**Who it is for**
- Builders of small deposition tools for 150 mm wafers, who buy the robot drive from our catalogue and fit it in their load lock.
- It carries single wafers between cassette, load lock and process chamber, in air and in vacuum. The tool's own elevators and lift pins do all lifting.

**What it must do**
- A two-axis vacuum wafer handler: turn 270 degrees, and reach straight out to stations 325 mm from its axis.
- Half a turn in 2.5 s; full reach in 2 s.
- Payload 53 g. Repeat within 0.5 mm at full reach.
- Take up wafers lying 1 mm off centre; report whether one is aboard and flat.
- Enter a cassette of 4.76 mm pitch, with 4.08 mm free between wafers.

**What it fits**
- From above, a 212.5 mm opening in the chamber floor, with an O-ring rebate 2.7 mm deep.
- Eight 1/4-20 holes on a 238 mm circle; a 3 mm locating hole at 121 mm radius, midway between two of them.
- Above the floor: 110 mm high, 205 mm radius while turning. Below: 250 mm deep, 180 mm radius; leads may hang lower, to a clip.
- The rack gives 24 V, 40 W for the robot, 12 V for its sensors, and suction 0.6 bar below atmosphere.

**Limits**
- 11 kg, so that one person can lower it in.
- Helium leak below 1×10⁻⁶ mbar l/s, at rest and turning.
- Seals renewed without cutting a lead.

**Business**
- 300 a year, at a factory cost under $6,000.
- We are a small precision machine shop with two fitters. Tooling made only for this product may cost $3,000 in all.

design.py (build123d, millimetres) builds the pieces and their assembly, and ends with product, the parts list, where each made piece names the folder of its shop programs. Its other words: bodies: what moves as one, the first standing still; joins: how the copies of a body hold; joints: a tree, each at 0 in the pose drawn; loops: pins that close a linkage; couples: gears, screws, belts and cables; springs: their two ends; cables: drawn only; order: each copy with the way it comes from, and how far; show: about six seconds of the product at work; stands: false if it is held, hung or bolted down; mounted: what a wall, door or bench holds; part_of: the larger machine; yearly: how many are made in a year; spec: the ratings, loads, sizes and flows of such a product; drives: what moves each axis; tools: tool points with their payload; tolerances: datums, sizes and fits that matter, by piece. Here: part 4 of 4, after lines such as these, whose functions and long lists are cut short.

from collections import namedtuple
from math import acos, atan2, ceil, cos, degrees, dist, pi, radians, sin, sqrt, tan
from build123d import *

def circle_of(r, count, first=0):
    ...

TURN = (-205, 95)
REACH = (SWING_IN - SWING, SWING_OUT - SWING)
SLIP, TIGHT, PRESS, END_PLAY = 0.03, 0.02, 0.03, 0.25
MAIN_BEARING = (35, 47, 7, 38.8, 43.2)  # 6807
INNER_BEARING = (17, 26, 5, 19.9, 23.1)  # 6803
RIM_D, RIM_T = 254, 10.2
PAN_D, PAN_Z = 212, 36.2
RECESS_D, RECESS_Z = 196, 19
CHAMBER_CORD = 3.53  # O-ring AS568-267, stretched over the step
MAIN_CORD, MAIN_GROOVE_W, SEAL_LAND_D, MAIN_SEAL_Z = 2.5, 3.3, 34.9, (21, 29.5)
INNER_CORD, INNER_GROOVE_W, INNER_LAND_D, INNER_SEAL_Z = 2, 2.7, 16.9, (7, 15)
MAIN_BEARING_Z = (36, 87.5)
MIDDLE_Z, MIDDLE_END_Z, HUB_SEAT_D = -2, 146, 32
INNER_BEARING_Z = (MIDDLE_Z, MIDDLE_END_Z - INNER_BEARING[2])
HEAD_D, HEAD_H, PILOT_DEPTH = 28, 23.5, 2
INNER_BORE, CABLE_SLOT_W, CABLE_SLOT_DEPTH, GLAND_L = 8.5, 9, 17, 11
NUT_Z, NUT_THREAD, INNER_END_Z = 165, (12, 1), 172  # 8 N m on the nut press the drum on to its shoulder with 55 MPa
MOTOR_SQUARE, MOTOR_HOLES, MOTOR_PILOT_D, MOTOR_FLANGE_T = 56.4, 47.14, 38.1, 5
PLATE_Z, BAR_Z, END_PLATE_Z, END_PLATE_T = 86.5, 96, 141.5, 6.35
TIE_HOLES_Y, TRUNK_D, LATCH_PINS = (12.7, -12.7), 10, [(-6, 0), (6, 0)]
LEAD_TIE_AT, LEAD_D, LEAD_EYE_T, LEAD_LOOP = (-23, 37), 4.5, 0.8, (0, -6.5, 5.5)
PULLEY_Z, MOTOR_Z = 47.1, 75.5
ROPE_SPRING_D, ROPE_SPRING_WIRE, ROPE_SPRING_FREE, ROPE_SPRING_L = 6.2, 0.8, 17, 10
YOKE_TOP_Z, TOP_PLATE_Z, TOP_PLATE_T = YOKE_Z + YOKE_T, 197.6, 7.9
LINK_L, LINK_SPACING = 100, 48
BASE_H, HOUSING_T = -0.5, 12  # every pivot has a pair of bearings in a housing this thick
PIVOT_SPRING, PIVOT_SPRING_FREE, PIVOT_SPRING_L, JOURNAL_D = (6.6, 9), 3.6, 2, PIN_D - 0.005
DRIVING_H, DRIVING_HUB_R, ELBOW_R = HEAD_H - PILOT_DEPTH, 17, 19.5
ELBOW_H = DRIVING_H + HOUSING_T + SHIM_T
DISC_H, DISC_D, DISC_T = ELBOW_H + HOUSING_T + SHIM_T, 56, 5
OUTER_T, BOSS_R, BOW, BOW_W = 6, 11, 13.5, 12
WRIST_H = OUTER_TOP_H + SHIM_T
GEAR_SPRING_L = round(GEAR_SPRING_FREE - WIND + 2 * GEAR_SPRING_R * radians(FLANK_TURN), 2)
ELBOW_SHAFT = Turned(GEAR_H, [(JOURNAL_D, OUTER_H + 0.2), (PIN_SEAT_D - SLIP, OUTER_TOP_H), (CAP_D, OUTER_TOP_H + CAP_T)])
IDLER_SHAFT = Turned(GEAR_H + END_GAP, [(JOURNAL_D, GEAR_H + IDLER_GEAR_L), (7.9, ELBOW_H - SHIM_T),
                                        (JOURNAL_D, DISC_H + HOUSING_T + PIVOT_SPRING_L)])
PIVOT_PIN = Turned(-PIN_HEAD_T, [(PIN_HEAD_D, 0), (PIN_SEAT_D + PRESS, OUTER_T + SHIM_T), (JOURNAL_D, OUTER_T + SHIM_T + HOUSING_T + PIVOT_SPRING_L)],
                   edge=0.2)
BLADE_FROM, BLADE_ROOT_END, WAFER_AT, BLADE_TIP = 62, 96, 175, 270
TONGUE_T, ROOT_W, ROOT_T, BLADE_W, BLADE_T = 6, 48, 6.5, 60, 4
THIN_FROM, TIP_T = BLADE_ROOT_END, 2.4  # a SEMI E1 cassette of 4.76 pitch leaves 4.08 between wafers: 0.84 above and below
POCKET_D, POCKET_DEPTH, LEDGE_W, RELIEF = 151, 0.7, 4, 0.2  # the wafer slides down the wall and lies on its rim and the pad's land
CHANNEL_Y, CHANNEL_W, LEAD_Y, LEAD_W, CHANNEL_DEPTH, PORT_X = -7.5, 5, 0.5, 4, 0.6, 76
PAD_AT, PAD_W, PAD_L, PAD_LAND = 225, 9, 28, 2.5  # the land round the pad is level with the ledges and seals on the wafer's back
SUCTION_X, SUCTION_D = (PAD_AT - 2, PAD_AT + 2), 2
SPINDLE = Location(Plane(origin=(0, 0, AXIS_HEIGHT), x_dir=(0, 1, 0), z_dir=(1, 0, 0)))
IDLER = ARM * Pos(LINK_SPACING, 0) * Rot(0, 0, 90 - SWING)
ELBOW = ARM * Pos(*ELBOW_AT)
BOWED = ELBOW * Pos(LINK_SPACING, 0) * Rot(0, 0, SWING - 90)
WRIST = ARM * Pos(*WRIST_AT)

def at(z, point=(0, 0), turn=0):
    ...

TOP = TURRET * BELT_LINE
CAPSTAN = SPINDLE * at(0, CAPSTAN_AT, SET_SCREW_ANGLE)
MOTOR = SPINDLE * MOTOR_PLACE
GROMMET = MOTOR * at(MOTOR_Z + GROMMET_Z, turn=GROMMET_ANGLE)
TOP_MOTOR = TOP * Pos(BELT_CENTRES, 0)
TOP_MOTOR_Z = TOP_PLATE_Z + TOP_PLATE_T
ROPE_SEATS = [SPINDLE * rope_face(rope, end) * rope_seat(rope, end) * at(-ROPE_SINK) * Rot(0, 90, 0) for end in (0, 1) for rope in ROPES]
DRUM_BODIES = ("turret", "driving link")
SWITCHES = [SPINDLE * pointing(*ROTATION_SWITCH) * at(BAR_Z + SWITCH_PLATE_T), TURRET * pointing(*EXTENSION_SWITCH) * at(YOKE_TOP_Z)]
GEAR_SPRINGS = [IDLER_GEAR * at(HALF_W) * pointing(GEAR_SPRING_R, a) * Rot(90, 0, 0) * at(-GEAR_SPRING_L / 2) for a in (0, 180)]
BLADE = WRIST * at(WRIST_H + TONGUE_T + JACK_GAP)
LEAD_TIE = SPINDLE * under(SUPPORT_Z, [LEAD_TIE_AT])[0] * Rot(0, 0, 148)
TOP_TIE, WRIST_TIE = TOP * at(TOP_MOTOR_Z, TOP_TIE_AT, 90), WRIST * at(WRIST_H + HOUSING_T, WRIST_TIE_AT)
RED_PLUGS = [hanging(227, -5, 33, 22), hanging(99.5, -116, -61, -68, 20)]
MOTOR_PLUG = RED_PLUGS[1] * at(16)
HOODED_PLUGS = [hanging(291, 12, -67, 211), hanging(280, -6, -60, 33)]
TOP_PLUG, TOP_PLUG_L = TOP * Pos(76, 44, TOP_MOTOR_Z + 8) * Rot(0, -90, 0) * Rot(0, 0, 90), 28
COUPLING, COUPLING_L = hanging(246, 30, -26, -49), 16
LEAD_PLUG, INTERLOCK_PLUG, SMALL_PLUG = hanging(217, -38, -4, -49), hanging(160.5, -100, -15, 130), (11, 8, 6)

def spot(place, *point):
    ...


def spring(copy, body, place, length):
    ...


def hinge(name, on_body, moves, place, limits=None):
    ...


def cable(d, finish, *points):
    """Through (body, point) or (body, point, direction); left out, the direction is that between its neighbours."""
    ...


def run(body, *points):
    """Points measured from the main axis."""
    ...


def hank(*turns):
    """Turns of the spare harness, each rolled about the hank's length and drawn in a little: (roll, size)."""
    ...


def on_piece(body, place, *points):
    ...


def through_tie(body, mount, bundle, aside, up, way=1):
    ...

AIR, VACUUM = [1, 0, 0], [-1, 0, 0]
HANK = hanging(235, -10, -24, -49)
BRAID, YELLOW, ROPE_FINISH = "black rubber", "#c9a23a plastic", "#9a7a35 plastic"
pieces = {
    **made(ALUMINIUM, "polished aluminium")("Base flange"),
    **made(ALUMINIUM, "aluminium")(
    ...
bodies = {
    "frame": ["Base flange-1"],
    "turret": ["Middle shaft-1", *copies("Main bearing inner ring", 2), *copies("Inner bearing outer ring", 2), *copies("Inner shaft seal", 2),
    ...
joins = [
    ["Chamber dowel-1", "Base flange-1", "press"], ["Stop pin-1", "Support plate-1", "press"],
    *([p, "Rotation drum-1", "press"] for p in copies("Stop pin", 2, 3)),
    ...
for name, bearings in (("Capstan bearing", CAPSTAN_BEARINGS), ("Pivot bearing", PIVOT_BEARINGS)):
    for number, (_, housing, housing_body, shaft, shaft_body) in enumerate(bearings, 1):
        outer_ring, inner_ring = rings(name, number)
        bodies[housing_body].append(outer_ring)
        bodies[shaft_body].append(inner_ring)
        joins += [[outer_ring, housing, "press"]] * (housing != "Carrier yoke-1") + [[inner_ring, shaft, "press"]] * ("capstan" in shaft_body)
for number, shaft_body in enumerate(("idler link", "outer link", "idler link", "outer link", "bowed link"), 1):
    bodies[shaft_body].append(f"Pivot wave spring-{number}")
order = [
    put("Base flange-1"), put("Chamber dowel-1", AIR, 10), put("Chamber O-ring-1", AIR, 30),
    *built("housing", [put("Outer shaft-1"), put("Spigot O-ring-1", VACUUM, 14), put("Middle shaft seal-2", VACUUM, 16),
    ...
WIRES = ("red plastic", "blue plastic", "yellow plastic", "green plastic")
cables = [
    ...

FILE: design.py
    # Rotation motor, its mated plugs, and the motor trunk
    cable(6, BRAID, *run("frame", (88, -94, -70), (86, -106, -84), (86, -112, -97), (92, -115, -102), (99, -116, -101))),
    *(cable(1.2, colour, *run("frame", (99, -117.8 + 1.2 * k, -101), (105, -117.8 + 1.2 * k, -100)), *on_piece("frame", MOTOR_PLUG, (x, y, 19), (x, y, 16)))
      for k, (colour, (x, y)) in enumerate(zip(WIRES, ((4.8, 2.7), (0, 2.7), (0, -2.7), (4.8, -2.7))))),
    *(cable(1.2, colour, *on_piece("frame", GROMMET, (MOTOR_SQUARE / 2 + 2, 0, 1.4 * k - 1.4)),
            *run("frame", (119 + 1.4 * k, -104, -82.5), (120.5 + k, -107.5, -88 - 0.4 * k), (120.5 + k, -111.5 - k, -93)),
            *on_piece("frame", MOTOR_PLUG, (-4.8, 2.7 - 2.7 * k, 21), (-4.8, 2.7 - 2.7 * k, 17)))
      for k, colour in enumerate(("green plastic", "blue plastic", "white plastic"))),
    *(cable(1.2, colour, *on_piece("frame", RED_PLUGS[1], (x, y, 3), (x, y, -1)),
            *run("frame", (91, -117 + 1.3 * k, -61), (86, -113 + 1.3 * k, -62), (85, -111.5 + k, -59)))
      for k, (colour, (x, y)) in enumerate(zip(WIRES, ((0, -3), (5.4, -3), (5.4, 3), (0, 3))))),
    cable(6, BRAID, *run("frame", (85, -110, -60), (88, -105, -52), (95, -100, -43), (105, -98, -34), (116, -97, -28), (130, -97.5, -23.5),
                         (145, -99, -22), (159, -97, -22.5), (174, -80, -24), (196, -36, -27)),
          *hank((0, 1), (35, 0.95), (70, 0.9), (105, 0.85)), *run("frame", (218, -22, -36), (250, -10, -62)), *on_piece("frame", HOODED_PLUGS[0], (6, 3, 3))),
    # Rotation home switch, its plug, and the sensor trunk
    cable(LEAD_D, BRAID, *on_piece("frame", SWITCHES[0], (16, 0, 6)), *run("frame", (96, 76, 40), (82, 66, 48), (78, 36, 52), (77, 4, 47)),
          *on_piece("frame", LEAD_TIE * Pos(*LEAD_LOOP), (-3, 0, 0), (3, 0, 0)),
          *run("frame", (78, -41, 14), (78, -49, -7), (80, -46, -26), (92, -44, -36), (102, -66, -37), (104, -92, -38), (103, -103, -38))),
    cable(5, BRAID, *run("frame", (101, -104, -34), (108, -104, -29), (116, -102, -25), (130, -101, -19.5), (145, -102.5, -18), (160, -100, -18.5), (176, -81, -20),
                         (197, -30, -23)),
          *hank((-20, 0.97), (-50, 0.92), (-80, 0.8), (-125, 0.88)), *run("frame", (232, -8, -22), (268, -6, -56)),
          *on_piece("frame", HOODED_PLUGS[1], (0, 0, 3))),
    cable(2, "black plastic", *run("frame", (176, -81, -20), (168, -94, -20)), *on_piece("frame", INTERLOCK_PLUG, (0, 0, -4), (0, 0, 0))),
    cable(7, BRAID, *on_piece("frame", HOODED_PLUGS[1], (-6, 0, 2)), *run("frame", (258, -30, -46), (234, -34, -18), (214, -30, 6), (213, -16, 27))),

    *(cable(1.2, colour, *run("frame", (213, -17 + 1.5 * k, 25), (217, -12 + 2 * k, 30)), *on_piece("frame", RED_PLUGS[0], (x, y, -2), (x, y, 3)))
      for k, (colour, (x, y)) in enumerate(zip(WIRES, ((6, 3.4), (0, 3.4), (0, -3.4))))),
    cable(2.5, "black plastic", *on_piece("frame", HANK, *((x - 5, y, -11) for x, y in circle_of(17, 8) + circle_of(17, 1)))),  # ties the hank
    # Marker sleeves on the trunk and in the hank, and the blue tie of the hank's last turn
    cable(7.5, "white plastic", *run("frame", (104, -102, -33.5), (113, -101, -28.5))),
    cable(9, "grey plastic", *run("frame", (194, -33, -4.5), (207, -33, -13.5))),
    cable(5, "#d8cfae plastic", *run("frame", (220.5, -21, 15.5), (229.5, -21, 6))),
    cable(3, "#3a6a85 plastic", *run("frame", (229, -34, -20), (232, -39, -16.5), (237, -35, -13))),
    # What turns leaves along the main axis; its spare length lies in the hank
    cable(4, BRAID, *on_piece("turret", TOP, (92, MOTOR_SQUARE / 2, TOP_MOTOR_Z + 10), (91, 38, TOP_MOTOR_Z + 9)),
          *on_piece("turret", TOP_PLUG, (0, 0, -8), (0, 0, 0))),
    cable(6, BRAID, *on_piece("turret", TOP_PLUG, (0, 0, TOP_PLUG_L), (0, 0, TOP_PLUG_L + 5)), *on_piece("turret", TOP, (30, 34, TOP_MOTOR_Z + 7)),
          *through_tie("turret", TOP_TIE, TRUNK_D, -1.6, 0, -1), *run("turret", (216, 36, -8), (222, 16, 2), (230, 2, 3)),
          *hank((125, 0.85), (150, 0.8), (175, 0.8), (200, 0.75)), *run("frame", (250, 4, -14), (278, 12, -40)), *on_piece("frame", HOODED_PLUGS[0], (0, 0, 2))),
    # The extension switch's lead runs round the large pulley's rim, inside the bend of the fixed trunks
    cable(3, BRAID, *on_piece("turret", SWITCHES[1], (12, -3.5, 10)),
          *run("turret", (166, 54, 36), (171, 70, 40), (183, 80, 45), (198, 88, 45), (210, 94, 32), (213, 86, 10)),
          *through_tie("turret", TOP_TIE, TRUNK_D, 3.1, 0, -1), *run("turret", (214, 34, -3), (220, 14, 5), (229, 0, 4)),
          *hank((160, 0.8), (185, 0.7), (210, 0.85)), *run("frame", (252, -4, -20), (274, -2, -47)), *on_piece("frame", HOODED_PLUGS[1], (6, 3, 3))),
    cable(3, BRAID, *run("driving link", (INNER_END_Z + GLAND_L, 1.8, 0), (196, 1.8, 0), (222, 0, 0)),
          *hank((175, 0.75), (200, 0.65), (230, 0.75), (255, 0.8)), *run("frame", (204, -28, 12)), *on_piece("frame", LEAD_PLUG, (0, 0, -6), (0, 0, 0))),
    cable(3, BRAID, *on_piece("frame", LEAD_PLUG, (0, 0, SMALL_PLUG[0]), (0, 0, SMALL_PLUG[0] + 6)), *run("frame", (244, -30, -30), (266, -12, -54)),
          *on_piece("frame", HOODED_PLUGS[1], (0, 4, 3))),
    cable(3.2, "black plastic", *run("driving link", (INNER_END_Z + GLAND_L, -1.8, 0), (196, -1.8, 0), (222, -3, -2)),
          *hank((165, 0.7), (145, 0.65), (125, 0.7), (100, 0.8)), *on_piece("frame", COUPLING, (0, 0, -10), (0, 0, 6))),
]

product = {
    "name": "Two-axis vacuum wafer handler robot",
    "yearly": 300,
    "pieces": pieces,
    "bodies": bodies,
    "joins": joins,
    "joints": [
        hinge("rotation", "frame", "turret", SPINDLE * at(MAIN_BEARING_Z[0] + 3), TURN),
        hinge("extension", "turret", "driving link", SPINDLE * at(0), REACH),
        # The loops and the gears set the arm's passive pivots
        hinge("elbow", "driving link", "outer link", ELBOW * at(DRIVING_H + 3)),
        hinge("elbow link", "outer link", "elbow link", ELBOW * at(ELBOW_H + 3)),
        hinge("idler", "elbow link", "idler link", BOWED * at(ELBOW_H + 3)),
        hinge("bowed link", "idler link", "bowed link", BOWED * at(DISC_H + 3)),
        hinge("wrist", "outer link", "wrist", WRIST * at(WRIST_H + 3)),
        hinge("rotation capstan", "frame", "rotation capstan", CAPSTAN * at(BAR_Z - 2)),
        hinge("rotation rotor", "frame", "rotation rotor", MOTOR * at(MOTOR_Z + 2)),
        hinge("extension capstan", "turret", "extension capstan", TOP * at(YOKE_TOP_Z - 2)),
        hinge("extension rotor", "turret", "extension rotor", TOP_MOTOR * at(TOP_MOTOR_Z + 2)),
    ],
    "loops": [{"between": ["idler link", "turret"], "at": spot(IDLER, 0, 0, BASE_H + 3), "axis": AIR},
              {"between": ["bowed link", "wrist"], "at": spot(WRIST, LINK_SPACING, 0, WRIST_H + 3), "axis": AIR}],
    "couples": [
        {"follows": "idler", "drive": "elbow link", "ratio": 1, "between": ["Idler gear-1", "Elbow gear-1"]},
        {"follows": "rotation capstan", "drive": "rotation", "between": ["Rotation capstan-1", "Rotation drum-1"], "belt": "Rotation rope-1", "crossed": True},
        {"follows": "rotation rotor", "drive": "rotation capstan", "between": ["Pinion-1", "Large pulley-1"], "belt": "Toothed belt-1"},
        {"follows": "extension capstan", "drive": "extension", "between": ["Extension capstan-1", "Extension drum-1"], "belt": "Extension rope-1",
         "crossed": True},
        {"follows": "extension rotor", "drive": "extension capstan", "between": ["Pinion-2", "Large pulley-2"], "belt": "Toothed belt-2"},
    ],
    # Rotation 5 x 6.9, extension 5 x 5.5, at 520 and 410 rpm of the motors
    "drives": [{"joint": "rotation", "by": ["Rotation motor-1", "Rotation motor rotor-1"], "rated": 7, "peak": 11, "speed": 90, "brake": False},
               {"joint": "extension", "by": ["Extension motor-1", "Extension motor rotor-1"], "rated": 4, "peak": 7, "speed": 90, "brake": False}],
    "tools": [{"on": "Blade-1", "at": spot(BLADE, WAFER_AT, 0, BLADE_T - POCKET_DEPTH), "payload_kg": 0.053}],  # twice the 150 mm wafer's 27 g
    "springs": [*(spring(f"Rope spring-{k + 1}", DRUM_BODIES[k % 2], p, ROPE_SPRING_L) for k, p in enumerate(ROPE_SEATS)),
                *(spring(f"Gear spring-{k + 1}", "idler link", p, GEAR_SPRING_L) for k, p in enumerate(GEAR_SPRINGS))],
    "cables": cables,
    "order": order,
    "show": [{"move": {"rotation": turned, "extension": reached}, "seconds": seconds} for turned, reached, seconds in (
        (0, REACH[0], 0.9), (90, REACH[0], 1.3), (90, REACH[1], 1.5), (90, REACH[0], 1.5), (0, REACH[0], 1.3), (0, 0, 0.9))],
    "stands": False,
    "mounted": ["Base flange-1"],
    "part_of": "load lock of a chemical vapour deposition tool",
    "tolerances": {
        "Base flange": {"features": [{"at": [PAN_D / 2 + CHAMBER_CORD, 0, RIM_T], "place": 0.05, "ra": 0.8}]},
        "Outer shaft": {"features": [{"at": [0, 0, MAIN_BEARING_Z[1] - RECESS_Z], "d": MAIN_BEARING[1], "size": "H7", "ra": 0.8}]},
        "Middle shaft": {"features": [{"at": [SEAL_LAND_D / 2, 0, MAIN_SEAL_Z[0] - MIDDLE_Z], "size": "h7", "ra": 0.2}]},
        "Inner shaft": {"features": [{"at": [INNER_LAND_D / 2, 0, HEAD_H + INNER_SEAL_Z[1]], "size": "h7", "ra": 0.2},
                                     {"at": [INNER_BEARING[0] / 2, 0, HEAD_H], "size": "h6"},
                                     {"at": [0, (INNER_BEARING[0] - SLIP) / 2, HEAD_H + INNER_BEARING_Z[1] + 2], "size": "js6"}]},
        **{shaft: {"features": [{"at": [0, JOURNAL_D / 2, z - blank.start], "size": "h5"}]} for shaft, blank, z in (
            ("Pivot pin", PIVOT_PIN, OUTER_T + HOUSING_T / 2), ("Elbow shaft", ELBOW_SHAFT, ELBOW_H), ("Idler shaft", IDLER_SHAFT, DISC_H))},
        "Blade": {"features": [{"at": [x, y, z], "place": 0.05, "ra": 0.4} for x, y, z in (
            (BLADE_TIP - 4, 0, BLADE_T), (WAFER_AT + (POCKET_D - LEDGE_W) / 2, 0, BLADE_T - POCKET_DEPTH), (BLADE_TIP - 30, 20, BLADE_T - TIP_T),
            (PAD_AT + (PAD_W + PAD_LAND) / 2, 0, BLADE_T - POCKET_DEPTH))]},
        **{link: {"features": [{"at": [x, 0, z], "position": 0.04} for x in centres]}
           for link, centres, z in (("Idler link", (0, LINK_L), 3), ("Outer link", (0, LINK_L), 8), ("Bowed link", (0, LINK_L), 8),
                                    ("Elbow link", (0, LINK_SPACING), 5), ("Wrist", (0, LINK_SPACING), 5))}},
    "spec": {"grams": 9000, "volts": 24, "watts": 40,
             "flows": [{"of": "air", "bar": -0.6, "in": spot(BLADE, SUCTION_X[0], CHANNEL_Y, BLADE_T - 1),
                        "out": spot(BLADE, PORT_X - 8, CHANNEL_Y, ROOT_T + 4.5), "bore": 1.2}]},
}
